Visit report: regional hospital purchasing authority, central stores

They will tender for driverless low-lift pallet trucks to move supplies between stores, lifts and loading bays, because night shifts can't be staffed. The framework is for 300 trucks a year. Price counts alongside ten-year spares and repair by their own technicians, so this is a middle-priced product.

**Load**
- 2,000 kg, centred 600 mm from the load's front face, up to 1,500 mm high with its pallet.
- Pallets 1,000 mm wide and 1,200 mm long, entered at the 1,000 mm end. Three lengthwise skids leave two openings, each 100 mm high and 300 mm wide, beside a 150 mm middle skid.
- Pallet feet must rise at least 90 mm, within 10 seconds.
- 500,000 full lifts in the truck's life. Acceptance includes lifting 110% of the load.

**Routes**
- Dry indoor concrete with ramps of 2%.
- At least 1.1 m/s on main routes; a laden stop within 1.2 m.
- Turning radius up to 1,500 mm.
- Goods lifts are 2,000 mm deep with doors 2,100 mm high, and carry 2,500 kg, so the truck may weigh 500 kg. It may not be wider than the pallet.

**Energy**
- Six hours between charges.
- It must charge unattended at the docks already installed. These have two sprung contacts, centred 82 and 140 mm above the floor, minus below, for 40 A at about 50 V.
- The battery must come out without a hoist.

**Safety**
- ISO 3691-4 applies. Staff share the routes, so they ask for person detection at performance level d.
- No finger traps between moving and fixed parts at the load end.
- Staff need a stop button on either side and a screen they can read standing.

---

## What the load does to the truck

x runs forward from the rear of the body, and z up from the floor. The load's centre lies 600 behind the load guard. With the forks up, that is 164 mm ahead of the fork rollers and 914 mm behind the drive wheel.

- **Rollers:** 2,000 × 914 / 1,078 = 1,696 kg, plus about 104 kg of truck.
- **Drive wheel:** 304 kg of load plus about 245 kg of truck, so about 550 kg.
- **Travel on a 2% ramp:** I take 2% rolling resistance. 2,433 kg × 9.81 × 0.04 = 955 N.
- **Lift:** the load plus about 150 kg of fork frame and linkage is 21.1 kN.

## Steering against rollers that can't swivel

| Choice | Taken | Rejected, and why |
|---|---|---|
| Drive | One driven, steered wheel on the centre line, with two sprung castors | Two fixed wheels at different speeds: the fork rollers roll only lengthwise, so the nose must move sideways to turn, and fixed wheels can't do that |
| Lift | One upright cylinder at the heel, with a push rod in each fork | A cylinder in each fork: 26 kN at 140 bar needs 49 bore, about 59 outside, and the fork has 56 mm inside |
| Navigation sensor | On a pole, window from 1,830 mm | On the hood at about 720: a 1,500 mm load blocks the view to the rear |

The castors are softly sprung and shimmed to 400 N each, so they steady the body without lifting the drive wheel. The empty truck keeps 2,400 N on it.

## Getting 2 tonnes into a 100 mm opening

The lowered forks are 85 high and 62 deep, folded from 6.35 plate. They span 680, and with the wiring covers and the arm shafts' ends they lie from 173 to 345 mm off centre. The openings run from 75 to 375.

The 80 mm rollers stand higher than the underside of the fork's top, so each fork has a window for them. Two rollers in a rocking bogie share each fork's load: 1,800 / 4 = 450 kg each, against 550.

Left open, the windows would trap fingers, for the roller arms fold back close to their edges. So a 4.76 mm steel cover closes each one. A swinging arm's upper eye comes within 0.9 mm of the fork's top, too little under a bending cover, so a 1.52 mm spacer lifts the cover and leaves 2.4 mm. Both run along the whole fork and its tip: a cover over the window alone would stand proud and take about 1,900 of the 2,000 kg on its edge. If a fork's half of the test load, 10.8 kN, lay only on the 261 × 116 mm above the window, the cover would bend by 0.5 mm at 160 MPa. With its cover, a lowered fork is 91.3 high.

With the forks down, each roller arm sees 8.4 kN × 120 mm = 1.0 kN·m. Its rod pushes 39 mm above the pivot, so it carries about 26 kN. The weakest place is the stud's 16.4 mm relief: 26,000 / 211 = 123 MPa. The 35 × 20 bar buckles at about 78 kN.

The rod's reaction pulls the fork lengthwise at the arm's pivot. The weakest section is beside the roller window, where this pull acts 34 mm below the section's centre: 26 kN × 34 mm = 0.88 kN·m. Over 9,700 mm³ that is 91 MPa, plus 26,000 / 930 = 28. The load's own bending comes on top and depends on how the pallet lies, so the total in the S355 is still to be measured.

## Keeping the forks level

A cross tube at the heels carries two levers, pinned to the drive frame, and two cranks for the rods. Two upper links complete a parallelogram, so the fork frame rises level. The tube is 57 × 37. The twist between crank and lever is greatest near mid-lift, with the levers level: 8.4 kN on each fork's rollers × 150 mm = 1.26 kN·m, or 42 MPa. The levers also bend it: 8.4 kN × 90 mm = 0.76 kN·m, or 51 MPa.

Cylinder: 50 bore, 120 stroke. 21.1 kN / 1,963 mm² = 107 bar. A gear pump gives 15 mm/s. A check valve holds the load, and a relief valve set to 140 bar limits it.

## Drive and steering

| Axis | Needed | Available |
|---|---|---|
| Traction | 955 N × 0.115 m = 110 N·m | 5 N·m × 28 × 0.9 = 126 N·m; wheel and gearbox take 1,120 kg |
| Speed | 1.1 m/s | 3,000 / 28 = 107 rpm on a 230 wheel: 1.29 m/s |
| Steering at rest | about 5,400 N × 0.5 × 25 mm = 68 N·m | 1.27 × 215 × 0.88 = 240 N·m |
| Lift | 21.1 kN; 25.9 with friction at 110% load | 26.5 kN at 135 bar, where the relief valve cracks |

The traction motor stands on the steering axis and doesn't turn with the wheel, so neither motor's cables flex. A four-point slewing ring carries the gearbox. It seats on a deck faced on both sides and bolted to four pads, so frame welding can't warp the seat.

## Making 300 a year

| Pieces | Material | Process and what it asks |
|---|---|---|
| Drive and fork frames | S355, mostly 6 to 25 mm | Laser or plasma cut, some bent, welded; pivots reamed or bored after welding |
| Rear housing, pole head, scanner and camera brackets | S235, 3 mm | Laser cut, bent or rolled; wide or slotted holes take up error |
| Rocker tube, levers, cranks | S355 | Sawn tube and milled plate, welded; bush seats bored last |
| Push rods, roller arms, guide links, bogie plates | S355 | Cut plate and bar with turned ends and hubs; rods and arms welded; pivots reamed |
| Pivot pins | 42CrMo4 | Turned, hardened, ground; circlip grooves |
| Rocker shaft | Hardened shaft steel | Cut from ground bar, cross-drilled |
| Clevises; steering pinion | C45; 42CrMo4 | Milled; hobbed |
| Hood | ABS, 4 mm | Vacuum-formed over one tool; needs draft and round edges |
| Screen housing | ABS, 3 mm | Injection-moulded; 1° draft |
| Charging block | Phenolic laminate | Milled from both faces |
| Wiring covers | Aluminium 6063-T6 | Extruded, one constant section |
| Fork covers and their spacers | S355; galvanised sheet | Laser cut, the covers bevelled and countersunk; the weld between fork and tip is ground flush beneath them |
| Electrical plates | Aluminium 5052 | Laser cut, one of them bent; both stay bare to take up the units' heat |

Motors, gearboxes, wheels, castors, cylinder, power pack, battery, drives and sensors are bought. Roller bearings are 6204, and bushes, circlips and screws are standard sizes, for the ten-year spares.

## Docking, stopping and seeing

Two brass plates on the nose meet the dock. A contactor keeps them dead until the truck stands docked with its brake closed.

Hood first, two corner scanners guard the way. Forks first, photo sensors in the fork tips look through the pallet, and speed is held to 0.3 m/s. A stop drops the contactors, removes motor torque, shuts the lowering valve and closes the brake.

## Cables and hose

Head and screen cables run inside the pole. Tip cables lie under a cover on each fork's inner side. One cable loops between the two frames, clipped at the deck's edge. The cylinder's hose makes one bend of 100 mm radius.

## Assembly and service

Each side of the drive frame is welded and reamed on the bench, then held in line on bars for final welding. The deck and cylinder go in first. The finished fork frame is pinned on from the rear. The drive unit comes from below, then the electrics, housing, battery, hood and pole.

For service, two front screws come out, two rear ones are slackened, and the hood slides 50 mm forward and lifts off. With its plug and three screws out, the 27 kg battery then slides forward on rails by its two handles.

## Check against the brief

| Target | Verdict |
|---|---|
| 2,000 kg at 600 | Rollers met, 450 of 550 kg each; rods and rocker tube met, at most 123 MPa against a yield of 345; fork and arm stress to be worked out and tested. A load more than about 50 mm off centre overloads one side's rollers; if the buyer has such loads, the rollers must be stronger |
| Pallet openings | Met: 100 − 91.3 leaves 8.7 mm above the covered forks |
| Feet up 90 mm in 10 s | Met: 211 − 100 = 111 mm; 120 / 15 = 8 s |
| 110% lift | To be tested: about 132 bar with friction, and the valve cracks at 135. More friction would need a higher setting, within the cylinder's 160 |
| 500,000 lifts | To be tested; I estimate a million for the rocker and arm welds, but a fatigue sum must back that and take in the forks' welds and window edges |
| 1.1 m/s | Met hood first, 1.29; forks first only 0.3 |
| 2% ramp | Met by calculation, 126 against 110 N·m |
| Stop in 1.2 m | To be tested: grip of 0.5 gives 1.1 m/s² and 0.75 m, plus reaction. Down a 2% ramp it's 0.91 m, which leaves 0.22 s to react; if that's too short, top speed must drop toward 1.1 m/s |
| Turning radius 1,500 | Met, about 1,350 |
| Lift car and door | Met: 1,726 of 2,000 long with pallet, 1,885 of 2,100 high |
| Width | Met, 870 against the pallet's 1,000 |
| 500 kg | Estimated 433; to be weighed |
| Load 1,500 high | Met; its top rises to 1,611, below the sensor |
| Six hours | To be tested: 2,560 Wh / 400 W = 6.4 h when new. With a tenth of its capacity lost it gives 5.8, so unless the draw proves lower, the battery must grow |
| Existing docks | Height, polarity and current met: plates centred at 82 and 140, minus below, on a 50 A fuse. Voltage open: the battery needs about 57 V to fill, so the buyer must give the docks' highest voltage; if it's lower, the battery needs fewer cells. Reach to be tested: the bumper below stands 12 mm ahead of the plates, so the dock's contacts must reach over it, or the charging block must come forward |
| Battery without a hoist | Met, with two people |
| Finger gaps | Met at the rear wall: at least 25 mm to the fork frame. Met on top of the forks, where steel covers close the windows over the roller arms. **Missed** underneath: the arms still fold into the open forks and can catch a hand there. This stays open: the forks need a guard from below, which isn't in the model yet, and the handbook must warn against reaching under raised forks |
| Stop buttons and screen | Met: one button each side, screen centred near 1,200 |
| ISO 3691-4, person detection at PL d | **Missed.** The compact corner scanners are PL b, and forks first no scanner looks along the way. The corners must be redesigned for larger scanners of PL d. Forks first, the truck needs PL d detection that sees past the load; device and place have to be worked out |
| Price | Not costed; must be, at 300 a year, before the tender |
| Ten-year spares, own repair | Open: wear parts are standard sizes and units unscrew, but the makers of drives, motors and sensors must still commit to ten years |

Three more trade-offs. The lowered roller arms clear the floor by only 8 mm, so the empty truck should cross sills with its forks raised. Under the covers a roller can climb 13 mm, but not the 22 mm boards that some other pallets have across the bottom. The 680 span won't enter the end of an 800 mm pallet.

I haven't yet drawn the PL d detection or the guard under the forks into the model below, and I can't release the truck without them.

design.py (build123d, millimetres) builds the pieces and their assembly, and ends with product, the parts list, where each made piece names the folder of its shop programs. Its other words: bodies: what moves as one, the first standing still; joins: how the copies of a body hold; joints: a tree, each at 0 in the pose drawn; stops: copies that meet at the end of a range; loops: pins that close a linkage; couples: gears, screws, belts and cables; rolls: how it runs on the floor; cables: drawn only; order: each copy with the way it comes from, and how far; show: about six seconds of the product at work; along: threaded on before the wire is fixed; carries: the load of its use; yearly: how many are made in a year; spec: the ratings, loads, sizes and flows of such a product; drives: what moves each axis; tools: tool points with their payload; unit: two parts of one bought reducer or screw. Part 1 of 5:

FILE: design.py
"""Autonomous low-lift pallet truck, 2,000 kg. x points forward from the back of the rear housing, y to the left, z up."""

import functools
import math

from build123d import *


def sin(angle):
    return math.sin(math.radians(angle))


def cos(angle):
    return math.cos(math.radians(angle))


def tan(angle):
    return math.tan(math.radians(angle))


def polar(radius, angle, centre=(0, 0)):
    return centre[0] + radius * cos(angle), centre[1] + radius * sin(angle)


def circle_of(radius, count, first=0.0):
    return [polar(radius, first + 360 * k / count) for k in range(count)]


def grid(u, v, centre=(0, 0)):
    return [(centre[0] + a * u / 2, centre[1] + b * v / 2) for a in (-1, 1) for b in (-1, 1)]


# Stock sheet and plate
T2, T3, T5, T6, T8, T10, T13, T16, T19, T25 = 1.52, 3.04, 4.76, 6.35, 7.94, 9.53, 12.7, 15.88, 19.05, 25.4
CLEAR = {3: 3.4, 4: 4.5, 5: 5.5, 6: 6.6, 8: 9, 10: 11}  # clearance holes, ISO 273 medium
SIDES = (-1, 1)  # right, left

# Skirt and bumper
BODY_HALF, NOSE_X, FRONT_R, CORNER_R = 402, 450, 1200, 70
GROUND_GAP, SKIRT_TOP = 28, 190
ROLL_FLAT = 8  # straight between two rolled arcs
FRONT_ARC = math.degrees(math.asin((BODY_HALF - CORNER_R) / math.hypot(FRONT_R - CORNER_R, ROLL_FLAT)) - math.atan2(ROLL_FLAT, FRONT_R - CORNER_R))
FRONT_CENTRE = (NOSE_X - FRONT_R, 0)
CORNER_X, CORNER_Y = FRONT_CENTRE[0] + (FRONT_R - CORNER_R) * cos(FRONT_ARC) - ROLL_FLAT * sin(FRONT_ARC), BODY_HALF - CORNER_R
SLOT_Z, SLOT_X, SLOT_Y = (70, 101), 142, 198  # scanner slot: heights, its end on the side, its end on the front
NOTCH_STEPS = ((21, 122), (13, 143))  # half angle and height of the notch at each scanner
VENT_X, VENT_DEEP = (150, 302), 7  # air gap under the hood's side
LEDGE_Z, LEDGE_W = 53, 18
BUMPER_W, BUMPER_FOOT, RAIL_W, RAIL_T = 33, 33, 16, 3
BUMPER_CABLE = (70, 51.5)
BUMPER_SCREW_OUT, BUMPER_SCREW_X, BUMPER_SCREW_ANGLES = 9, (35, 290), (4, 14)

# Rear housing
HOUSING_L, SEAM = 155, 0.5
SIDE_KNEE, SIDE_R, SIDE_ARC, SHOULDER_R = 300, 750, 31, 50
HOUSING_TOP = SIDE_KNEE + SIDE_R * sin(SIDE_ARC) + ROLL_FLAT * cos(SIDE_ARC) + SHOULDER_R * (1 - sin(SIDE_ARC))
SHOULDER_Y = BODY_HALF - SIDE_R * (1 - cos(SIDE_ARC)) - ROLL_FLAT * sin(SIDE_ARC) - SHOULDER_R * cos(SIDE_ARC)
ARCH = ((369, 315), (341, 462), (240, 645))  # half width and height of each step of the opening, a finger's 25 clear of the fork frame at every lift
STOP_X, STOP_ANGLE = 80, 25.5  # stop buttons, on the sides' arc
WALL_SCREWS = ((382, 70), (382, 150))  # y and z
SONAR_X, SONAR_ANGLE, SONAR_D = 40, 3, 18  # an ultrasonic sensor on each side looks sideways, past the load
SPEAKER_AT, SPEAKER_PITCH = (-298, 540), 53
SERVICE_X, ISOLATOR_ANGLE, INLET_ANGLE, INLET_D = 44, 17, 11, 32  # battery isolator and service charging socket on the left side

# Hood
HOOD_X, HOOD_WALL, HOOD_TOP, HOOD_GAP = 158, 4, 712, 2
HOOD_DRAFT, HOOD_LEAN = 1.5, 2
BROW_Z, BROW_ANGLE, BROW_R = 603, 36, 60
HOOD_CORNER_R = (70, 38)  # at the foot and at the top
SLOPE_X, SLOPE_ANGLE, SLOPE_R, HOOD_EDGE_R = 182, 14, 150, 16
DAIS_TOP, DAIS_X, DAIS_HALF, DAIS_LEAN, DAIS_R, DAIS_EDGE_R = 715, 334, (180, 128), 24, 24, 8
PANEL_Z, PANEL_HALF, PANEL_R, PANEL_DEEP, PANEL_SLOPE, PANEL_RIM_R, PANEL_ROOT_R = (222, 548), (208, 247), 24, 7, 50, 8, 4
HOOD_FOOT_X, HOOD_FOOT, HOOD_FOOT_SLOT, PEG_D, PEG_L = 200, (40, 22, 24), (9, 13), 8, 50
HOOD_SLEEVE = (5.3, 8, HOOD_WALL)  # takes the screw's force off the plastic
HOOD_SLIDE = 50  # with the two front screws out and the rear ones slack, the hood slides so far forward and lifts off; the switch plate stays wired

# Switch plate, measured forward from the hood's rear edge
SWITCH_PLATE_L, SWITCH_PLATE_HALF = 158, (164, 119)
SWITCH_SCREWS = [(x, s * y) for x, y in ((24, 138), (144, 42)) for s in SIDES]
KEY_AT, ANTENNA_AT, PILOT_AT, BUTTONS_AT = (82, -52), (46, 60), (54, -80), ((118, -74), (90, 34))
SWITCH_HOLES = [KEY_AT, ANTENNA_AT, PILOT_AT, *BUTTONS_AT]
PANEL_HOLE, NUT_ROOM = 22.3, 34  # IEC 60947-5-1 mounting hole; room for its nut
HOOD_NOTCH = ((-20, 162), (136, 116, 10), (136, 62, 10), (118, 50, 10))  # under the plate and open to the rear

# Drive frame
BASE_TOP = GROUND_GAP + T19
CHEEK_Y, LINK_GAP = 160, 20
POST_Y, POST_X, POST_TOP = CHEEK_Y + T13 + LINK_GAP, (134, 190), 535
BULKHEAD_X, FRONT_WALL_X, CHEEK_BACK, CHEEK_FRONT = 122, 424, 62, 402
DECK_Z, DECK_CUT, DECK_FACED = 306, 0.5, (146.5, 376)  # the deck is faced on both sides, but for the strips that its screws hold
DECK_T = T19 - 2 * DECK_CUT
DECK_TOP = DECK_Z + DECK_T
DECK_PAD, DECK_PAD_Z, DECK_SCREW_X = (36, 30), DECK_Z - DECK_CUT - T25, (138, 386)
DECK_SCREWS = [(x, s * (CHEEK_Y - DECK_PAD[1] / 2)) for x in DECK_SCREW_X for s in SIDES]
SHELF_Z, SHELF_BACK, POST_ROOM = 168, 72, 3
SHELF_TOP = SHELF_Z + T13
SEAT_TOP, SEAT_X = HOUSING_TOP - T3, (8, 150)
CABLE_WAYS = ((250, 615, 90, 50, 15), (408, 126, 16, 36, 6))  # centre, size and corner, through each cheek
HOOK_AT, HOOK_D = (176, 646), 32  # for a hoist, to lift the drive end or the empty truck
WHEEL_WELL, CASTOR_WELL = 286, 172
CASTOR_AT, CASTOR_D, CASTOR_W, CASTOR_TRAIL, CASTOR_BOLTS = (258, 261), 100, 36, 28, (60, 80)
CASTOR_PLATE, CASTOR_SHIMS = (80, 100, 6), 3  # shimmed until each castor bears 400 N, which leaves 2,400 on the drive wheel; one shim comes out for each 1.5 that its tyre wears
CASTOR_TOP = SHELF_Z - CASTOR_SHIMS * T2
SCANNER_ANGLE, SCANNER_OUT, SCANNER_SIDE, SCANNER_Z = 58, 26, 60, (64, 104, 150)
SCANNER_SCREWS, SCANNER_WINGS, SCANNER_LEADS_Z = [(y, 128) for y in (-20, 20)], [(16, y) for y in (-42, 42)], (118, 134)
LINER = ((SLOT_X - 10, 391), (CORNER_X - 2, CORNER_Y - 2), (421, 190))

# Charging contact
CHARGE_W, CHARGE_Z, CHARGE_X = 144, (62, 160), 468
CONTACT, CONTACT_Z, CONTACT_SUNK, CONTACT_SCREW_Y, CHARGE_SCREW_Y = (140, 28, 10), (82, 140), 7, 40, 52
M4_WASHER, M6_WASHER, M8_WASHER, WASHER_SEAT = (4.3, 9, 0.8), (6.4, 12, 1.6), (8.4, 16, 1.6), (13, 10.6)  # ISO 7089; diameter and depth of a counterbore
TERMINAL_L, M6_NUT, SPRING_WASHER = 45, (6, 10, 5.2), (6.8, 11.8, 1.6)  # brass stud of each plate, ISO 4032, DIN 127
CABLE_LUG, LUG_BARREL = (6.4, 11, 2, 20.5), (4.8, 6.8, 9)  # hole, width, thickness and reach; bore, outside and length
TERMINAL_SIDES = (1, -1)  # minus, below, leaves to the left and plus to the right, so that no lead crosses the wheel's well
TERMINAL_WAY, TERMINAL_SUNK, TERMINAL_SLOT = 26, 15, (-55, 125)  # channel in the block's back, and its slot in the front wall
TERMINAL_COVER, TERMINAL_COVER_T, TERMINAL_COVER_SCREW_Y = (170, 98), 3, 77
LEAD_D, LEAD_CLIP_AT, LEAD_CLIP_REACH = 6, (144, 172), 11  # y and z at which each charging lead is clipped to the front wall

# Forks. They span 680, for pallets 1,000 wide; they don't enter the end of one 800 wide.
FORK_Y, FORK_W, FORK_TOP, FORK_FOOT, FORK_BEND_R = 260, 160, 85, 23, 7
HEEL_X, TIP_SEAM_X, TIP_X = -18, -1012, -1155
HEEL_BACK = HEEL_X - T25
TIP_HALF, TIP_FOOT, TIP_SENSOR_Z = 30, 36, 54
JIG_HOLE, TIP_CABLE, FORK_DOT = (-999, 61), (-962, 48), (-655, 38)
WINDOW_X, WINDOW_W, WINDOW_R = (-956, -695), 116, 12
LUG_R, LUG_RAMP = 16, (-900, -705)
COVER_X, COVER_Z, COVER_T, COVER_GROOVE = (-1008, HEEL_BACK - SEAM), (41, 68), 7, 5
COVER_SCREWS = [(x, 60) for x in (-940, -520, -100)]
FORK_COVER_X, FORK_COVER_TOP = HEEL_BACK - 12, FORK_TOP + T2 + T5  # its end stays clear of the weld at the heel
FORK_COVER_SCREWS = (-1115, -984, -650, -370, -90)  # the first one holds in the tip

# Fork frame
HEEL_HALF, HEEL_CHEEK_Y, HEEL_CHEEK_TOP, RIB_X, RIB_Z = 344, 290, 315, 48, (156, 480)
HEEL_TOP, GUARD_X = RIB_Z[0] + T13, HEEL_BACK + T6  # guard and heel wall keep 25 from the rear wall at every lift, as room for a finger
GUARD_OUTLINE = ((HEEL_HALF, HEEL_TOP), (HEEL_HALF, 300, 200), (325, 477, 60), (240, 645, 30))  # half width, height and corner
ROCKER_SHAFT_D, ROCKER_SHAFT_L, ROCKER_PIN = 35, 660, (8, 50)
ROCKER_PIN_Y = HEEL_CHEEK_Y + T25 + ROCKER_PIN[0] / 2 + 0.5  # a spring pin outside each cheek holds the shaft
ROD_NOTCH = (54, 78)
RISER = (32, 64)  # notch in the lower cross rib for the sensor cables
PALLET_SWITCH_Z, JUNCTION_AT, JUNCTION_PITCH = 55, (62, 269), 76
LOOP_CLIP_X, CLIP_CABLE, CLIP_T, CLIP_REACH = 129, 5, 1.2, 10.5  # holds the fork cable's fixed end at the deck's rear edge, so that it flexes clear of it

# Lift linkage, as x and z with the forks lowered; but for the arm's pivot and the rollers
LIFT = 120
ARM_PIVOT, ARM_BOGIE, ARM_PIN = (-745, 24), (-120, 16), (16, 39)
ROCKER_AT, LEVER, CRANK, LINK_RISE = (22, 104), (140, 55), (37, -46), 330
RAM_X, RAM_Z, RAM_LUG_Y = 88, (75, 425), 16
LEVER_PIN = (ROCKER_AT[0] + LEVER[0], ROCKER_AT[1] + LEVER[1])
CRANK_PIN = (ROCKER_AT[0] + CRANK[0], ROCKER_AT[1] + CRANK[1])
LINK_BACK, LINK_FRONT = (ROCKER_AT[0], ROCKER_AT[1] + LINK_RISE), (LEVER_PIN[0], LEVER_PIN[1] + LINK_RISE)
ROD_PIN = (ARM_PIVOT[0] + ARM_PIN[0], ARM_PIVOT[1] + ARM_PIN[1])
BOGIE_AT = (ARM_PIVOT[0] + ARM_BOGIE[0], ARM_PIVOT[1] + ARM_BOGIE[1])
ROD_L = math.dist(ROD_PIN, CRANK_PIN)
LINK_Y = CHEEK_Y + T13 + LINK_GAP / 2
LIFT_SWITCHES = ((78, 436), (78, 550))  # see the guide link 6 before each end of the lift
BOGIE_PIN_D, PIN_D, BIG_PIN_D, PIN_PLAY, PIN_END, PIN_CHAMFER = 16, 20, 25, 0.05, 2.5, 0.8
BUSH_OD = {16: 18, 20: 23, 35: 39}  # ISO 3547 wrapped bushes
CIRCLIP = {16: (15.2, 3.7, 2.2), 20: (19, 4, 2.6), 25: (23.9, 4.4, 3)}  # DIN 471: groove, lug and ring width
CIRCLIP_T, GROOVE_W = {16: 1, 20: 1.2, 25: 1.2}, {16: 1.1, 20: 1.3, 25: 1.3}
SHIM_T, SHIM_OD = 1, {20: 28, 35: 45}  # DIN 988; picked at assembly to take up what welding and bending leave
ROCKER_D, ROCKER_BORE, ROCKER_L, ROCKER_SEAT, ROCKER_BOSS_R = 57, 37, 572, 26, 37  # one length of seamless tube
ROCKER_HOLE = ROCKER_D + 0.4  # milled in levers and cranks, so that they slide onto the tube
ROCKER_BUSH, ROCKER_FLANGE_T = (26, 47), (BUSH_OD[ROCKER_SHAFT_D] - ROCKER_SHAFT_D) / 2  # length and flange; each bears 29 kN at the rated load
ARM_HUB_D, ARM_HUB_L, ARM_PLATE_Y, ARM_EYE_R = 32, 141, 46, 17
ARM_SEAT, ARM_FOOT, ARM_MOUTH, ARM_BEVEL = ARM_HUB_D + 0.3, 13, 24, 4  # the hub's seat in each plate, the plate's reach below its axis, opening and weld bevel
EYE_D, EYE_L, EYE_FLAT, EYE_SEAT, ROD_BAR = 36, 88, 15, 48, (35, 20)
STUD_D, STUD_RELIEF = 20, (16.4, 6)
CLEVIS, CLEVIS_SLOT, CLEVIS_NOSE, STUD_L, STUD_THREAD, STUD_IN = (96, 46, 30), (68, 26.4, 6), 15, 76, 50, 25
ROLLER_D, ROLLER_W, ROLLER_PITCH, ROLLER_HUB_D, HUB_BORE = 80, 70, 100, 60, 40
BEARING, BEARING_LANDS = (20, 47, 14), (28.6, 29.2)  # 6204
BOGIE_Y, BOGIE_R, BOGIE_BELLY, BOGIE_BUSH = ROLLER_W / 2 + SHIM_T + 0.3, 17, 4, (12, 24)
AXLE_PIN = (4, 30)  # a spring pin through each bogie plate and axle end

# Drive and steering
STEER_X, WHEEL_D, WHEEL_W, WHEEL_BOLTS = 275, 230, 75, circle_of(44, 5, 90)
AXLE_Z, LAY_Y, HELICAL_RATIO, BEVEL_RATIO = WHEEL_D / 2, 65, 4, 7
RING_Z, RING_H, RACE_R, RING_SPIGOT = 270, 30, 92, 3.5
COUPLING_D, COUPLING_H, COUPLING_DOGS, COUPLING_FLOAT = 31, 32, (37, 6, 10), 0.3
MODULE, RING_TEETH, PINION_TEETH, BACKLASH, PINION_ANGLE, PLANET_RATIO = 2, 123, 20, 0.1, 128, 35
PINION_AT = polar(MODULE * (RING_TEETH + PINION_TEETH) / 2, PINION_ANGLE)
PINION_Z, PINION_H, PINION_BORE, KEY, KEYWAY = 272, 30, 16, (5, 5, 25), 2.3
INNER_BOLTS, OUTER_BOLTS = circle_of(79, 8, 22.5), circle_of(108, 6)
MOTOR_PILOT, MOTOR_BOLTS, MOTOR_L = 110, circle_of(72.5, 4, 45), 180  # 130 servo flange
BRAKE_FLANGE_T, BRAKE_H, BRAKE_BOLTS, ENCODER_BOLTS = 9, 48, circle_of(56, 3, 90), circle_of(35, 2)
PLANET_PILOT, PLANET_BOLTS, PLANET_L, SERVO_BOLTS = 50, grid(65, 65), 95, circle_of(35, 4, 45)  # 60 servo flange
ZERO_SWITCH_AT, STEER_STOP_Z, STEER_RANGE = polar(108, 210), 238, 160

# Supply and controls
BATTERY_X, BATTERY_Y, BATTERY_H, BATTERY_EAR = (74, 356), (212, 348), 340, 8
BATTERY_Z = SHELF_TOP + T13  # on two rails, so that it slides out forward over the skirt
BATTERY_RAIL, RAIL_HOLES, BATTERY_RAILS = (208, 32), (100, 190), ((SHELF_BACK + 4, 356), (180, 232))  # holes and places, from the rear end
BATTERY_SCREWS = [(x + along, y) for x, y in BATTERY_RAILS for along in RAIL_HOLES if x + along > BATTERY_X[1] or y > BATTERY_Y[1]]  # all ahead of the rear housing
PUMP_Y, PUMP_Z, PUMP_SIDE, PUMP_BOLTS = -280, 340, 110, (-41, 41)
PUMP_FACE, PUMP_BEND_R, PUMP_FOOT_SCREWS = 183, 11, [(221, y) for y in (-322, -262)]
POWER_X, POWER_Z = (200, 392), (192, 580)
POWER_SCREWS = grid(POWER_X[1] - POWER_X[0] - 20, POWER_Z[1] - POWER_Z[0] - 20, (sum(POWER_X) / 2, sum(POWER_Z) / 2))
CONTROL_X, CONTROL_Z, CONTROL_FLANGE, CONTROL_GAP = 352, (365, 585), 42, 3  # flanged on the left only; its right end stops short of the cheek
CONTROL_SCREWS = [(381, z) for z in (390, 550)]  # from outside the left cheek
CONTROL_LUG, CONTROL_SLOT, WIDE_WASHER = (24, 30), 9, (6.4, 17, 3)  # the slots take up what welding and bending leave; DIN 7349
CONTROL_LUGS = [(CONTROL_LUG[0] / 2 - CHEEK_Y, z) for _, z in CONTROL_SCREWS]  # on the right cheek, screwed from the front
EAR_T = 3
UNITS = {  # centres on their plate, case, and screws about the centre
    "Traction drive": ([(295, 505)], (150, 100, 50), grid(162, 80)),
    "Steering drive": ([(295, 390)], (120, 80, 35), grid(132, 60)),
    "Fuse block": ([(295, 316)], (130, 44, 30), [(-71, 0), (71, 0)]),
    "Contactor": ([(x, 245) for x in (240, 295, 350)], (46, 54, 60), [(0, -33), (0, 33)]),
    "Navigation computer": ([(-50, 525)], (150, 90, 45), grid(162, 70)),
    "Converter": ([(95, 525)], (64, 90, 35), [(-38, 0), (38, 0)]),
    "Safety controller": ([(74, 415)], (120, 70, 52), [(-66, 0), (66, 0)]),
}
SOCKET = (9, 5)
SAFETY_ROWS = {
    -11: ("right sonar", "bumper", "speed", "forks", "angle", "valve", "left sonar"),
    -27: ("charge mirror", "plate voltage", "charge coil", "charge in", "brake coil", "brake switch", "service pilot"),
    -43: ("right scanner", "main coil", "main mirror", "pump coil", "pump mirror", "left scanner"),
    43: ("valve in", "pump in", "steering", "traction", "right stop", "CAN", "reset", "24 V", "left stop"),
}
SOCKETS = {  # on the face of the power units; on the control units as place and height, on the lower edge where that is negative
    "Traction drive": {
        "motor": (-60, 38), "encoder": (-28, 38), "CAN": (28, 38), "24 V": (42, 38), "stop": (56, 38),
        "minus": (-60, -38), "plus": (-36, -38), "pump": (-12, -38), "pre-charge": (4, -38), "steering": (20, -38), "CAN out": (48, -38),
    },
    "Steering drive": {"motor": (-48, 28), "encoder": (-24, 28), "minus": (20, 20), "plus": (-24, -28), "CAN": (48, 28), "stop": (48, -28)},
    "Fuse block": {"key": (-52, 12), "steering": (-24, 12), "in": (36, 12), "service": (56, 12), "pump": (-52, -12), "switched": (-20, -12), "out": (12, -12), "charge": (56, -12)},
    "Contactor": {"in": (12, 16), "out": (-12, 16), "tap": (-12, -16), "coil": (12, -16), "mirror": (0, 0)},
    "Navigation computer": {
        **{name: (14 * k - 63, 24) for k, name in enumerate(("CAN drives", "CAN board", "lidar", "camera", "screen", "antenna", "speaker", "CAN battery", "CAN safety", "24 V"))},
        "right scanner": (-56, 38), "left scanner": (56, 38),
    },
    "Converter": {**{name: (12 * k - 24, 20) for k, name in enumerate(("computer", "board", "safety", "key", "minus"))}, "traction": (-18, 9)},
    "Safety controller": {name: (13 * (k - (len(names) - 1) / 2), height) for height, names in SAFETY_ROWS.items() for k, name in enumerate(names)},
}
BOARD_SOCKETS = {
    **{name: (12 * k - 42, 31) for k, name in enumerate(("pump coil", "charge coil", "valve", "right lamp", "left lamp", "pilot lamp", "CAN", "24 V"))},
    **{name: (13 * k - 29, -31) for k, name in enumerate(("lift low", "lift high", "steering zero", "start"))},
}
BOARD, BOARD_R, BOARD_AT, STANDOFF_H = (120, 80, 1.6), 3, (-65, 415), 10
BOARD_HOLES = grid(BOARD[0] - 10, BOARD[1] - 10)

# Pole, screen and head
POLE_X, POLE_D, POLE_WALL, POLE_TOP = 75, 57, 4, 1712
FOOT, FOOT_BOLTS, POLE_WAY = (128, 140), grid(96, 108, (POLE_X, 0)), 44
FOOT_TOP = HOUSING_TOP + T10
SCREEN_Z, SCREEN_X, SCREEN_HALF = (1124, 1290), (70, 153, 194), 131  # x: back, front at the top, front at the foot
SCREEN_WALL, SCREEN_R, SCREEN_DRAFT = 3, 8, 1
SCREEN_TILT = math.degrees(math.atan2(SCREEN_X[2] - SCREEN_X[1], SCREEN_Z[1] - SCREEN_Z[0]))
BEZEL, GLASS, SCREEN_CUT, BEZEL_SCREWS = (222, 146, 7), (154, 88), (186, 122), grid(206, 80)
SCREEN_SIDE_SCREW, SADDLE_SCREW_Z, SCREEN_CABLE_Z = (126, 1165), (1150, 1268), 1190
HEAD_TOP, HEAD_HALF, HEAD_BACK, HEAD_FRONT, HEAD_SIDE_X, HEAD_APRON = 1822, 84, 34, 198, (44, 177), 82
LEG_W, LEG_FOOT, LEG_SLOT, HEAD_SCREW_Z = 42, 1655, 64, 1733
HEAD_SCREW_X = (HEAD_SIDE_X[0] + LEG_W / 2, HEAD_SIDE_X[1] - LEG_W / 2)
TRAY_X, TRAY_SIDE, TRAY_END = (38, 175), 38, 105
TRAY_SCREWS = grid(104, 38, (0, 1750))  # y and z; they close the holes for a further sensor
LAMP_AT, LAMP_D, LAMP_H = (100, 1770), 60, 26
LIDAR_X, LIDAR_BOLTS, LIDAR_BASE, LIDAR_WINDOW, LIDAR_CAP = 138, circle_of(30, 3, 180), (92, 6), (68, 60, 46), (80, 9)
CAMERA_AT, CAMERA, CAMERA_TILT = (197, 1649), (96, 58, 42), 20
CAMERA_SCREWS, CAMERA_CABLE_X = [(153, y) for y in (-24, 24)], 124
GROMMET, POLE_GROMMET = (12, 8, 16), (35, 28, 42)  # hole, bore and flange

# Socket screws: head diameter, head height, key
CAP_HEAD = {3: (5.5, 3, 2.5), 4: (7, 4, 3), 5: (8.5, 5, 4), 6: (10, 6, 5), 8: (13, 8, 6), 10: (16, 10, 8)}  # ISO 4762
BUTTON_HEAD = {4: (7.6, 2.2, 2.5), 5: (9.5, 2.75, 3), 6: (10.5, 3.3, 4)}  # ISO 7380
SPRING_PIN = {4: (0.8, 0.75), 8: (1.5, 1.8)}  # ISO 8752: wall and taper
CLINCH = {4: (5.4, 7.9, 2), 5: (6.4, 8.7, 2), 6: (8.7, 11, 4)}  # self-clinching nuts: hole, body and its height
SUNK_HEAD = {4: (8.96, 2.48, 2.5)}  # ISO 10642
PITCH = {3: 0.5, 4: 0.7, 5: 0.8, 6: 1, 8: 1.25, 10: 1.5, 20: 2.5}

X, Y, Z = Vector(1, 0, 0), Vector(0, 1, 0), Vector(0, 0, 1)
UP = (Align.CENTER, Align.CENTER, Align.MIN)
CUT = Mode.SUBTRACT


# ---- Features that many pieces share


def at(origin, z_dir=Z, x_dir=None):
    """A place whose z points along z_dir."""
    return Plane(origin, x_dir or (Y if abs(Vector(z_dir).X) > 0.9 else X), z_dir).location


def across(point, y=0.0):
    """A point of the side view, at y."""
    return point[0], y, point[1]


def round_bar(d, start, way, length, mode=Mode.ADD):
    with Locations(at(start, way)):
        Cylinder(d / 2, length, align=UP, mode=mode)


def hole(d, start, way, depth):
    round_bar(d, start, way, depth, CUT)


def block(xs, ys, zs, mode=Mode.ADD):
    with Locations((sum(xs) / 2, sum(ys) / 2, sum(zs) / 2)):
        Box(abs(xs[1] - xs[0]), abs(ys[1] - ys[0]), abs(zs[1] - zs[0]), mode=mode)


def holes(d, points):
    with Locations(*points):
        Circle(d / 2, mode=CUT)


def countersunk(size, start, way, depth):
    """A clearance hole for an ISO 10642 screw."""
    head = SUNK_HEAD[size][0] / 2
    with Locations(at(start, way)):
        Cone(head, CLEAR[size] / 2, head - CLEAR[size] / 2, align=UP, mode=CUT)
    hole(CLEAR[size], start, way, depth)


def shape(*corners):
    """A face through corners (u, v), or (u, v, radius) where they are rounded."""
    with BuildSketch() as sketch:
        area = sum(a[0] * b[1] - a[1] * b[0] for a, b in zip(corners, corners[1:] + corners[:1]))
        Polygon(*[c[:2] for c in (corners if area > 0 else corners[::-1])], align=None)
        for u, v, radius in (c for c in corners if len(c) > 2):
            fillet(sketch.vertices().sort_by_distance((u, v, 0))[0], radius)
    return sketch.face()


def both_sides(*corners, axis=0):
    """The corners, and back through their mirror images."""
    return *corners, *[tuple(-c if k == axis else c for k, c in enumerate(corner)) for corner in corners[::-1]]


def hull(*circles):
    """The face wrapped round circles (u, v, radius), listed anticlockwise."""
    pairs = list(zip(circles, circles[1:] + circles[:1]))
    out = [math.degrees(math.atan2(b[1] - a[1], b[0] - a[0]) - math.acos((a[2] - b[2]) / math.dist(a[:2], b[:2]))) for a, b in pairs]
    edges = []
    for (a, b), angle, following in zip(pairs, out, out[1:] + out[:1]):
        edges.append(Edge.make_line(polar(a[2], angle, a), polar(b[2], angle, b)))
        if b[2]:
            edges.append(Edge.make_three_point_arc(*(polar(b[2], angle + (following - angle) % 360 * k / 2, b) for k in range(3))))
    return Face(Wire(edges))


def course(start, heading, steps, inset=0.0):
    """Straights (a length) and arcs (radius, degrees to the left) in a row, moved to the left by inset."""
    edges, here = [], polar(inset, heading + 90, start)
    for step in steps:
        if isinstance(step, tuple):
            hand = math.copysign(1, step[1])
            radius = step[0] - hand * inset
            centre = polar(radius, heading + hand * 90, here)
            points = [polar(radius, heading - hand * 90 + step[1] * k / 2, centre) for k in range(3)]
            edges.append(Edge.make_three_point_arc(*points))
            here, heading = points[-1], heading + step[1]
        else:
            edges.append(Edge.make_line(here, here := polar(step, heading, here)))
    return edges


def closed(edges):
    return Face(Wire([*edges, Edge.make_line(edges[-1] @ 1, edges[0] @ 0)]))


def strip(path, inset, thickness):
    """The section of a bent strip that lies to the left of a course."""
    right, left = course(*path, inset), course(*path, inset + thickness)
    return Face(Wire([*right, Edge.make_line(right[-1] @ 1, left[-1] @ 1), *left[::-1], Edge.make_line(left[0] @ 0, right[0] @ 0)]))


def folded(corners, thickness, radius):
    """The section of sheet that lies to the left of a line through corners, bent to an inside radius."""
    headings = [math.degrees(math.atan2(b[1] - a[1], b[0] - a[0])) for a, b in zip(corners, corners[1:])]
    steps = [math.dist(*corners[:2])]
    for before, after, a, b in zip(headings, headings[1:], corners[1:], corners[2:]):
        turn = (after - before + 180) % 360 - 180
        bend = radius + thickness * (turn > 0)
        setback = bend * tan(abs(turn) / 2)
        steps[-1] -= setback
        steps += [(bend, turn), math.dist(a, b) - setback]
    return strip((corners[0], headings[0], steps), 0, thickness)


def flange(start, end, outside, thickness, radius, face):
    """A square flange on the edge from start to end of a sheet's outside face, which lies to its right; face is drawn along the edge and down from the outside."""
    edge = Vector(end) - Vector(start)
    frame = Plane(start, edge, outside)
    with BuildPart() as bent:
        with BuildSketch(Plane(start, frame.y_dir, edge)):
            with Locations((0, -radius - thickness)):
                Circle(radius + thickness)
                Circle(radius, mode=CUT)
                Rectangle(2 * (radius + thickness), 2 * (radius + thickness), align=(Align.MIN, Align.MIN), mode=Mode.INTERSECT)
        extrude(amount=edge.length)
        with BuildSketch(Plane(frame.origin + frame.y_dir * radius, edge, frame.y_dir)):
            add(face)
        extrude(amount=thickness)
    return bent.part


def turned(*profile):
    """A solid of revolution about z, through corners (radius, z) or (radius, z, fillet)."""
    with BuildPart() as part:
        with BuildSketch(Plane.XZ):
            add(shape(*profile))
        revolve(axis=Axis.Z)
    return part.part


def sleeve(bore, outside, length, lead=0.5):
    """The section of a tube from z = 0, with all four edges chamfered."""
    r, big = bore / 2, outside / 2
    return [(r, lead), (r + lead, 0), (big - lead, 0), (big, lead), (big, length - lead), (big - lead, length), (r + lead, length), (r, length - lead)]


def gear(teeth, first=0.0):
    """Involute teeth of 20 degrees, one of them centred on the angle first."""
    pitch = MODULE * teeth / 2
    base, root, tip = pitch * cos(20), pitch - 1.25 * MODULE, pitch + MODULE

    def half(radius):
        pressure = math.acos(min(base / radius, 1))
        return math.degrees((math.pi * MODULE / 2 - BACKLASH) / 2 / pitch + tan(20) - math.radians(20) - math.tan(pressure) + pressure)

    low = max(base, root + 0.3 * MODULE)
    foot = half(low) + math.degrees(0.25 * MODULE / root)
    edges = []
    for middle in (first + 360 * k / teeth for k in range(teeth)):
        for hand in SIDES:
            edges.append(Edge.make_line(polar(root, middle + hand * foot), polar(root + 0.3 * MODULE, middle + hand * half(low))))
            if low > root + 0.3 * MODULE:
                edges.append(Edge.make_line(polar(root + 0.3 * MODULE, middle + hand * half(low)), polar(low, middle + hand * half(low))))
            edges.append(Edge.make_three_point_arc(*(polar(r, middle + hand * half(r)) for r in (low, pitch, tip))))
        edges.append(Edge.make_three_point_arc(*(polar(tip, middle + k * half(tip)) for k in (-1, 0, 1))))
        edges.append(Edge.make_line(polar(root, middle + foot), polar(root, middle + 360 / teeth - foot)))
    return Face(Wire(edges))


SKIRT = ((0, -BODY_HALF), 0, [CORNER_X, (CORNER_R, 90 - FRONT_ARC), ROLL_FLAT, (FRONT_R, 2 * FRONT_ARC), ROLL_FLAT, (CORNER_R, 90 - FRONT_ARC), CORNER_X])
HOUSING_SIDE = [SIDE_KNEE - SKIRT_TOP - SEAM, (SIDE_R, SIDE_ARC), ROLL_FLAT, (SHOULDER_R, 90 - SIDE_ARC)]
HOUSING = ((BODY_HALF, SKIRT_TOP + SEAM), 90, [*HOUSING_SIDE, 2 * SHOULDER_Y, *HOUSING_SIDE[::-1]])
BUMPER_SCREWS = [(x, s * (BODY_HALF + BUMPER_SCREW_OUT)) for x in BUMPER_SCREW_X for s in SIDES]
BUMPER_SCREWS += [polar(FRONT_R + BUMPER_SCREW_OUT, s * angle, FRONT_CENTRE) for angle in BUMPER_SCREW_ANGLES for s in SIDES]
DAIS = Location((HOOD_X, 0, DAIS_TOP), (0, HOOD_DRAFT, 0))
CORNERS = [Location((CORNER_X, s * CORNER_Y, 0), (0, 0, s * SCANNER_ANGLE)) for s in SIDES]


def on_side(x, side, angle):
    """A place on the arc of the rear housing's side, looking outward."""
    return at((x, side * (BODY_HALF - SIDE_R * (1 - cos(angle))), SIDE_KNEE + SIDE_R * sin(angle)), (0, side * cos(angle), sin(angle)))


STOPS = [on_side(STOP_X, s, STOP_ANGLE) for s in SIDES]
SONARS = [on_side(SONAR_X, s, SONAR_ANGLE) for s in SIDES]
ISOLATOR, INLET = (on_side(SERVICE_X, 1, angle) for angle in (ISOLATOR_ANGLE, INLET_ANGLE))
HOOD_FEET = [Location((HOOD_FOOT_X, s * (BODY_HALF - HOOD_WALL - (HOOD_FOOT_X - HOOD_X) * tan(HOOD_DRAFT) - HOOD_FOOT[1] / 2), SKIRT_TOP + HOOD_GAP + 1), (0, 0, -s * HOOD_DRAFT)) for s in SIDES]
SCREEN_SIDES = [at(across(SCREEN_SIDE_SCREW, s * (SCREEN_HALF - (SCREEN_SIDE_SCREW[0] - SCREEN_X[0]) * tan(SCREEN_DRAFT))), (sin(SCREEN_DRAFT), s * cos(SCREEN_DRAFT), 0), Z) for s in SIDES]
SCREEN = at(((SCREEN_X[1] + SCREEN_X[2]) / 2, 0, sum(SCREEN_Z) / 2), (cos(SCREEN_TILT), 0, sin(SCREEN_TILT)), Y)


# ---- Skirt, bumper and covers


def make_skirt():
    with BuildPart() as skirt:
        with BuildSketch(Plane.XY.offset(GROUND_GAP)):
            add(strip(SKIRT, 0, T6))
        extrude(amount=SKIRT_TOP - GROUND_GAP)
        for s in SIDES:
            with BuildSketch(Plane.XY.offset(SLOT_Z[0])):  # the scanner's slot runs round the corner
                end = [polar(r, s * math.degrees(math.asin(SLOT_Y / FRONT_R)), FRONT_CENTRE) for r in (FRONT_R + 20, FRONT_R - 40)]
                add(shape((SLOT_X + 20, s * (BODY_HALF - 20)), (SLOT_X + 20, s * (BODY_HALF + 20)), (NOSE_X, s * (BODY_HALF + 20)), *end))
            extrude(amount=SLOT_Z[1] - SLOT_Z[0], mode=CUT)
            for half, top in NOTCH_STEPS:
                with BuildSketch(Plane.XY.offset(SLOT_Z[0])):
                    centre = (CORNER_X, s * CORNER_Y)
                    add(shape(centre, *[polar(2 * CORNER_R, s * SCANNER_ANGLE + k * half, centre) for k in SIDES]))
                extrude(amount=top - SLOT_Z[0], mode=CUT)
        with BuildSketch(Plane.XZ):
            add(shape((SLOT_X, SLOT_Z[0], 7), (SLOT_X + 30, SLOT_Z[0]), (SLOT_X + 30, SLOT_Z[1]), (SLOT_X, SLOT_Z[1], 7)))
            add(shape((VENT_X[0], SKIRT_TOP - VENT_DEEP, 3), (VENT_X[1], SKIRT_TOP - VENT_DEEP, 3), (VENT_X[1], SKIRT_TOP + 5), (VENT_X[0], SKIRT_TOP + 5)))
        extrude(amount=BODY_HALF + 1, both=True, mode=CUT)
        with BuildSketch(Plane.XY.offset(CHARGE_Z[0] - 1.5)):  # window for the charging block
            half = math.degrees(math.asin((CHARGE_W / 2 + 2) / FRONT_R))
            add(shape(FRONT_CENTRE, *[polar(FRONT_R + 20, k * half, FRONT_CENTRE) for k in SIDES]))
        extrude(amount=CHARGE_Z[1] - CHARGE_Z[0] + 3, mode=CUT)
        hole(6, across(BUMPER_CABLE, -BODY_HALF), Y, T6)
    return skirt.part


def make_bumper_ledge():
    with BuildPart() as ledge:
        with BuildSketch(Plane.XY.offset(LEDGE_Z)):
            add(strip(SKIRT, -LEDGE_W, LEDGE_W))
            holes(5, BUMPER_SCREWS)
        extrude(amount=T6)
    return ledge.part


def make_bumper_rail():
    with BuildPart() as rail:
        with BuildSketch(Plane.XY.offset(LEDGE_Z - RAIL_T)):
            add(strip(SKIRT, -RAIL_W, RAIL_W - SEAM))
            holes(CLEAR[5], BUMPER_SCREWS)
        extrude(amount=RAIL_T)
    return rail.part


def make_bumper_strip():
    top = LEDGE_Z - RAIL_T
    with BuildPart() as rubber:
        with BuildSketch(Plane.YZ):
            add(shape((-BODY_HALF - SEAM, BUMPER_FOOT), (-BODY_HALF - SEAM, top), (-BODY_HALF - BUMPER_W, top, 8), (-BODY_HALF - BUMPER_W, BUMPER_FOOT, 8)))
            holes(10, [(-BODY_HALF - BUMPER_W + 8.5, (top + BUMPER_FOOT) / 2)])  # chamber of the contact strip
        sweep(path=Wire(course(*SKIRT)))
        for x, y in BUMPER_SCREWS:
            hole(11, (x, y, 0), Z, top)
    return rubber.part


def make_rear_housing():
    with BuildPart() as housing:
        with BuildSketch(Plane.YZ):
            add(strip(HOUSING, 0, T3))
        extrude(amount=HOUSING_L)
        with BuildSketch(Plane.XY.offset(HOUSING_TOP)):
            with Locations((POLE_X, 0)):
                Circle(POLE_WAY / 2)
            with Locations(*FOOT_BOLTS):
                Circle(CLEAR[10] / 2 + 1)
        extrude(amount=-T3, mode=CUT)
        with Locations(*STOPS, ISOLATOR):
            Cylinder(PANEL_HOLE / 2, 20, mode=CUT)
        with Locations(INLET):
            Cylinder((INLET_D + 0.3) / 2, 20, mode=CUT)
        with Locations(*SONARS):
            Cylinder((SONAR_D + 0.3) / 2, 20, mode=CUT)
    return housing.part


def make_rear_wall():
    foot = GROUND_GAP + 4
    with BuildPart() as wall:
        with BuildSketch(Plane.YZ):
            add(closed(course(*HOUSING, T3)))
            add(shape(*both_sides((BODY_HALF - T6 - 1, foot, 4), (BODY_HALF - T6 - 1, SKIRT_TOP + 10))))
            steps = [(half, z, 10) for (half, top), below in zip(ARCH, (0, *[z for _, z in ARCH])) for z in (below, top)]
            add(shape(*both_sides(*steps)), mode=CUT)
            holes(CLEAR[6] + 1, [(s * y, z) for y, z in WALL_SCREWS for s in SIDES])
            holes(CLEAR[4], grid(SPEAKER_PITCH, SPEAKER_PITCH, SPEAKER_AT))
            with Locations(SPEAKER_AT), GridLocations(0, 9, 1, 5):
                SlotOverall(40, 4.5, mode=CUT)
        extrude(amount=T3)
    return wall.part


def side_half(z, inset=0.0):
    """Half the body's width at height z."""
    return BODY_HALF - SIDE_R + math.sqrt((SIDE_R - inset) ** 2 - max(z - SIDE_KNEE, 0) ** 2)


def brow(inset):
    """Centre and radius of the blend between the hood's front and its brow."""
    setback = BROW_R * tan((BROW_ANGLE - HOOD_LEAN) / 2)
    x = NOSE_X - (BROW_Z - SKIRT_TOP) * tan(HOOD_LEAN) + setback * sin(HOOD_LEAN) - BROW_R * cos(HOOD_LEAN)
    return x, BROW_Z - setback * cos(HOOD_LEAN) - BROW_R * sin(HOOD_LEAN), BROW_R - inset


def hood_nose(z, inset=0.0):
    """How far forward the middle of the hood reaches at height z."""
    x0, z0, radius = brow(inset)
    lean = math.degrees(math.asin(min(max((z - z0) / radius, sin(HOOD_LEAN)), sin(BROW_ANGLE))))
    return x0 + (radius - (z - z0) * sin(lean)) / cos(lean)


def bowed_plan(z, back, half, taper, nose, corner):
    """A level section of the hood: sides that taper forward from its rear edge, a bowed front and two round corners."""
    with BuildSketch() as plan:
        add(shape(*both_sides(*[(x, half - (x - HOOD_X) * taper) for x in (back, nose + 10)], axis=1)))
        radius = FRONT_R - (NOSE_X - nose)
        with Locations(Location(FRONT_CENTRE, 180)):
            Circle(radius, mode=Mode.INTERSECT)
        fillet(plan.vertices().filter_by(lambda v: v.X > back + 1), corner)
    return Plane.XY.offset(z) * plan.face()


def hood_section(z, inset, back):
    half, nose = side_half(z, inset), hood_nose(z, inset)
    corner = HOOD_CORNER_R[0] + (HOOD_CORNER_R[1] - HOOD_CORNER_R[0]) * (z - SKIRT_TOP) / (HOOD_TOP - SKIRT_TOP)
    return bowed_plan(z, back, half, tan(HOOD_DRAFT), nose, corner - (side_half(z) - half + hood_nose(z) - nose) / 2)


def hood_dais(inset, back):
    """The raised middle of the top, which carries the switch plate."""
    taper, plans = (DAIS_HALF[0] - DAIS_HALF[1]) / (DAIS_X - HOOD_X), []
    for z in (BROW_Z + 35, DAIS_TOP + 6):
        grow = (DAIS_TOP - z) * tan(DAIS_LEAN) - inset / cos(DAIS_LEAN)
        plans.append(bowed_plan(z, back, DAIS_HALF[0] + grow * math.hypot(1, taper), taper, DAIS_X + grow, DAIS_R + grow))
    with BuildPart() as dais:
        loft(plans)
        split(bisect_by=Plane(DAIS).offset(-inset), keep=Keep.BOTTOM)
        fillet(dais.faces().sort_by(Axis.Z)[-1].edges().filter_by(lambda e: e.center().X > back + 3), DAIS_EDGE_R - inset)
    return dais.part


def hood_panel(inset):
    """What is taken out of the front for the sunk panel: a tapered punch that ends on a floor parallel to the front."""
    sags = [half * half / (2 * FRONT_R) for half in PANEL_HALF]
    low, high = (Vector(hood_nose(z) - sag, 0, z) for z, sag in zip(PANEL_Z, sags))
    corners, ends, ahead = Plane(low, Y, Y.cross(high - low)), list(zip(PANEL_HALF, (0, (high - low).length))), 40
    with BuildSketch() as outline:
        with BuildLine():
            for way, (u, v), sag in zip(SIDES, ends, sags):
                ThreePointArc((u, v), (0, v - way * sag * tan(PANEL_SLOPE)), (-u, v))
            for s in SIDES:
                Line(*[(s * u, v) for u, v in ends])
        make_face()
        fillet(outline.vertices(), PANEL_R)
        offset(amount=ahead * tan(PANEL_SLOPE) + inset / cos(PANEL_SLOPE))
    with BuildPart() as punch:
        with BuildSketch(corners.offset(ahead)):
            add(outline.face())
        extrude(amount=-ahead - 15, taper=PANEL_SLOPE)
        with Locations(Location((*FRONT_CENTRE, SKIRT_TOP - 40), (0, 0, 180))):
            floor = FRONT_R - PANEL_DEEP - inset + 40 * tan(HOOD_LEAN)
            Cone(floor, floor - 500 * tan(HOOD_LEAN), 500, align=UP, mode=CUT)
    return punch.part


def on_panel(edge, inset, depth):
    """Whether an edge of the sunk panel lies so deep under the hood's front."""
    points = [edge @ u for u in (0.3, 0.7)]
    return all(PANEL_Z[0] - 20 < p.Z < PANEL_Z[1] + 20 and abs(p.Y) < PANEL_HALF[1] + 20 and abs(hood_nose(p.Z, inset) - FRONT_CENTRE[0] - math.dist((p.X, p.Y), FRONT_CENTRE) - depth) < 0.2 for p in points)


@functools.cache
def hood_body(inset, spare):
    """The hood as a solid, so far inside its skin; it runs on by spare past its rear and lower edges."""
    back = HOOD_X - spare
    _, z0, radius = brow(inset)
    levels = (SKIRT_TOP - spare, z0 + radius * sin(HOOD_LEAN), z0 + radius * sin(BROW_ANGLE), HOOD_TOP + 6)
    bands = [[hood_section(low + (high - low) * k / steps, inset, back) for k in range(steps + 1)] for low, high, steps in zip(levels, levels[1:], (12, 4, 3))]
    dais, panel = hood_dais(inset, back), hood_panel(inset)
    with BuildPart() as body:
        for band in bands:
            loft(band)
        with BuildSketch(Plane.XZ):
            knee = (SLOPE_X - inset * tan((SLOPE_ANGLE + HOOD_DRAFT) / 2), HOOD_TOP - (SLOPE_X - HOOD_X) * tan(HOOD_DRAFT) - inset)
            rear, front = polar(-300, -HOOD_DRAFT, knee), polar(300, -SLOPE_ANGLE, knee)
            add(shape(rear, (*knee, SLOPE_R - inset), front, (front[0], 800), (rear[0], 800)))
        extrude(amount=BODY_HALF, both=True, mode=CUT)
        fillet(body.edges().filter_by(lambda e: min(v.Z for v in e.vertices()) > levels[2] + 5 and (e @ 0.5).X > back + 1 and abs((e @ 0.5).Y) + (e @ 0.5).X > 300), HOOD_EDGE_R - inset)
        add(dais)
        add(panel, mode=CUT)
        fillet(body.edges().filter_by(lambda e: on_panel(e, inset, 0)), PANEL_RIM_R - inset)
        fillet(body.edges().filter_by(lambda e: on_panel(e, inset, PANEL_DEEP)), PANEL_ROOT_R + inset)
    return body.part


def make_hood():
    skin, room = hood_body(0, 20), hood_body(HOOD_WALL, 40)
    with BuildPart() as hood:
        add(skin)
        add(room, mode=CUT)
        split(bisect_by=Plane.XY.offset(SKIRT_TOP + HOOD_GAP))
        split(bisect_by=Plane.YZ.offset(HOOD_X))
        with BuildSketch(Plane(DAIS.position)):
            add(shape(*both_sides(*HOOD_NOTCH, axis=1)))
        extrude(amount=3 * HOOD_WALL, both=True, mode=CUT)
        with BuildSketch(Plane(DAIS)):
            with Locations(*SWITCH_SCREWS[2:]):
                Circle((HOOD_SLEEVE[1] + 0.1) / 2)
        extrude(amount=2 * HOOD_WALL, both=True, mode=CUT)
    return hood.part


def make_hood_foot():  # a fork that slides onto its peg
    with BuildPart() as foot:
        with BuildSketch():
            Rectangle(*HOOD_FOOT[:2])
            add(hull((0, 0, HOOD_FOOT_SLOT[0] / 2), (-HOOD_FOOT[0] / 2, 0, HOOD_FOOT_SLOT[1] / 2)), mode=CUT)
        extrude(amount=HOOD_FOOT[2])
    return foot.part


def make_switch_plate():
    with BuildPart() as plate:
        with BuildSketch():
            add(shape(*both_sides((0, SWITCH_PLATE_HALF[0], 4), (SWITCH_PLATE_L - 6, SWITCH_PLATE_HALF[1], 12), (SWITCH_PLATE_L, 40), axis=1)))
            holes(PANEL_HOLE, SWITCH_HOLES)
            holes(CLEAR[5], SWITCH_SCREWS)
        extrude(amount=T3)
    return plate.part

def make_charging_block():
    back, middle = FRONT_WALL_X + T6, sum(CHARGE_Z) / 2
    with BuildPart() as insulator:
        block((back, CHARGE_X), (-CHARGE_W / 2, CHARGE_W / 2), CHARGE_Z)
        for z in CONTACT_Z:
            block((CHARGE_X - CONTACT_SUNK, CHARGE_X), (-CHARGE_W, CHARGE_W), (z - CONTACT[1] / 2 - 0.2, z + CONTACT[1] / 2 + 0.2), CUT)
            block((back, back + TERMINAL_SUNK), (-CHARGE_W, CHARGE_W), (z - TERMINAL_WAY / 2, z + TERMINAL_WAY / 2), CUT)
        for s in SIDES:
            for z in CONTACT_Z:
                hole(CLEAR[6], (back, s * CONTACT_SCREW_Y, z), X, 40)
            hole(CLEAR[6], (back, s * CHARGE_SCREW_Y, middle), X, 40)
            hole(WASHER_SEAT[0], (CHARGE_X, s * CHARGE_SCREW_Y, middle), -X, WASHER_SEAT[1])
    return insulator.part


def make_charging_plate():
    with BuildPart() as plate:
        with BuildSketch():
            Rectangle(*CONTACT[:2])
            holes(6, [(s * CONTACT_SCREW_Y, 0) for s in SIDES])
        extrude(amount=CONTACT[2])
    return plate.part


TERMINAL_COVER_SCREWS = [(s * TERMINAL_COVER_SCREW_Y, sum(CHARGE_Z) / 2) for s in SIDES]


def make_terminal_cover():  # shuts the charging terminals off from the wheel's well
    with BuildPart() as cover:
        with BuildSketch():
            RectangleRounded(*TERMINAL_COVER, 6)
            holes(CLEAR[4], [(y, 0) for y, _ in TERMINAL_COVER_SCREWS])
            holes(8, [(s * CHARGE_SCREW_Y, 0) for s in SIDES])  # room for the tips of the block's screws
        extrude(amount=TERMINAL_COVER_T)
    return cover.part


# ---- Forks, each about its own centre line


def fork_channel(inner):
    """A fork whose wall toward inner takes the wiring cover."""
    half, spring = FORK_W / 2, FORK_TOP - FORK_BEND_R - T6
    with BuildPart() as fork:
        with BuildSketch(Plane.YZ.offset(TIP_SEAM_X)):
            add(folded([(half, 0), (half, FORK_TOP), (-half, FORK_TOP), (-half, 0)], T6, FORK_BEND_R))
        extrude(amount=HEEL_BACK - TIP_SEAM_X)
        with BuildSketch(Plane.XZ):  # lower edge, with the boss of the roller arm's shaft
            add(shape((TIP_SEAM_X, FORK_FOOT), (HEEL_BACK, FORK_FOOT), (HEEL_BACK, FORK_TOP + 1), (TIP_SEAM_X, FORK_TOP + 1)))
            add(hull((LUG_RAMP[0], FORK_FOOT, 0), (*ARM_PIVOT, LUG_R), (LUG_RAMP[1], FORK_FOOT, 0), (ARM_PIVOT[0], spring, 0)))
            holes(PIN_D, [ARM_PIVOT])
            holes(8, [JIG_HOLE])  # pins the fork in its welding jig
        extrude(amount=FORK_W, both=True, mode=Mode.INTERSECT)
        with BuildSketch(Plane.XY.offset(FORK_TOP)):
            with Locations((sum(WINDOW_X) / 2, 0)):
                RectangleRounded(WINDOW_X[1] - WINDOW_X[0], WINDOW_W, WINDOW_R)
            with Locations(*[(x, 0) for x in FORK_COVER_SCREWS[1:]]):
                Circle(2)
            with Locations(FORK_DOT):
                Circle(6)
        extrude(amount=-T6, mode=CUT)
        for point in COVER_SCREWS:
            hole(4, across(point, inner * half), Y * -inner, T6)
        with BuildSketch(Plane.XZ.offset(-inner * (half - T6 / 2))):  # the tip's cable passes here
            with Locations(TIP_CABLE):
                SlotOverall(34, 8)
        extrude(amount=T6, both=True, mode=CUT)
    return fork.part


def make_right_fork():
    return fork_channel(1)


def make_left_fork():
    return fork_channel(-1)


def make_fork_tip():
    """Butt-welded to the fork along its top and both walls, for it carries the pallet's far board."""
    bend = FORK_BEND_R + T6
    seam, nose = (TIP_SEAM_X, FORK_W / 2 - bend), (TIP_X + bend, TIP_HALF)
    slant = math.degrees(math.atan2(seam[1] - nose[1], seam[0] - nose[0]))
    length, deep, shallow, butt = math.dist(seam, nose), FORK_TOP - FORK_FOOT, FORK_TOP - TIP_FOOT, FORK_BEND_R * tan(slant)
    wall = [(0, bend), (length + FORK_BEND_R, bend), (length + FORK_BEND_R, shallow, 4), (-butt, deep), (-butt, bend + butt)]
    face, tab = both_sides((TIP_HALF + 3, bend), (TIP_HALF + 3, shallow, 4)), TIP_HALF - 1  # a relief between the bends
    flanges = [
        flange((*nose, FORK_TOP), (*seam, FORK_TOP), Z, T6, FORK_BEND_R, shape(*[(length - c[0], *c[1:]) for c in wall])),
        flange((seam[0], -seam[1], FORK_TOP), (nose[0], -nose[1], FORK_TOP), Z, T6, FORK_BEND_R, shape(*wall)),
        flange((nose[0], -tab, FORK_TOP), (nose[0], tab, FORK_TOP), Z, T6, FORK_BEND_R, shape(*[(c[0] + tab, *c[1:]) for c in face])),
    ]
    with BuildPart() as tip:
        with BuildSketch(Plane.XY.offset(FORK_TOP - T6)):
            add(shape(*both_sides(nose, seam, axis=1)))
        extrude(amount=T6)
        add(flanges)
        hole(12, (TIP_X, 0, TIP_SENSOR_Z), X, T6)
        hole(4, (FORK_COVER_SCREWS[0], 0, FORK_TOP), -Z, T6)
    return tip.part


def wiring_cover(hand):
    """An extruded strip with a groove for the tip's cable; it lies on y = 0 and stands out toward hand."""
    with BuildPart() as cover:
        with BuildSketch(Plane.YZ.offset(COVER_X[0])):
            add(cover_section(hand))
        extrude(amount=COVER_X[1] - COVER_X[0])
        for point in COVER_SCREWS:
            countersunk(4, across(point, hand * COVER_T), Y * -hand, COVER_T)
    return cover.part


def cover_section(hand):
    (low, high), z = COVER_Z, TIP_CABLE[1]
    corners = [(0, low), (COVER_T, low, 1.5), (COVER_T, high, 1.5), (0, high), (0, z + 4), (COVER_GROOVE, z + 4, 1), (COVER_GROOVE, z - 4, 1), (0, z - 4)]
    return shape(*[(hand * c[0], *c[1:]) for c in corners])


def make_right_wiring_cover():
    return wiring_cover(1)


def make_left_wiring_cover():
    return wiring_cover(-1)


def fork_flat():
    """The flat top of a fork and its tip, whose weld is ground flush."""
    bend = FORK_BEND_R + T6
    half = FORK_W / 2 - bend
    return shape(*both_sides((FORK_COVER_X, half, 4), (TIP_SEAM_X, half), (TIP_X + bend, TIP_HALF, 8), axis=1))


def make_fork_spacer():  # lifts the cover clear of the roller arms, which swing up to 0.9 below the fork's top
    with BuildPart() as spacer:
        with BuildSketch():
            add(fork_flat())
            with Locations((sum(WINDOW_X) / 2, 0)):
                RectangleRounded(WINDOW_X[1] - WINDOW_X[0], WINDOW_W, WINDOW_R, mode=CUT)
            holes(CLEAR[4], [(x, 0) for x in FORK_COVER_SCREWS])
        extrude(amount=T2)
    return spacer.part


def make_fork_cover():  # closes the window and bears the pallet
    with BuildPart() as cover:
        with BuildSketch():
            add(fork_flat())
        extrude(amount=T5)
        chamfer(cover.edges().group_by(Axis.Z)[-1], 2)
        for x in FORK_COVER_SCREWS:
            countersunk(4, (x, 0, T5), -Z, T5)
    return cover.part
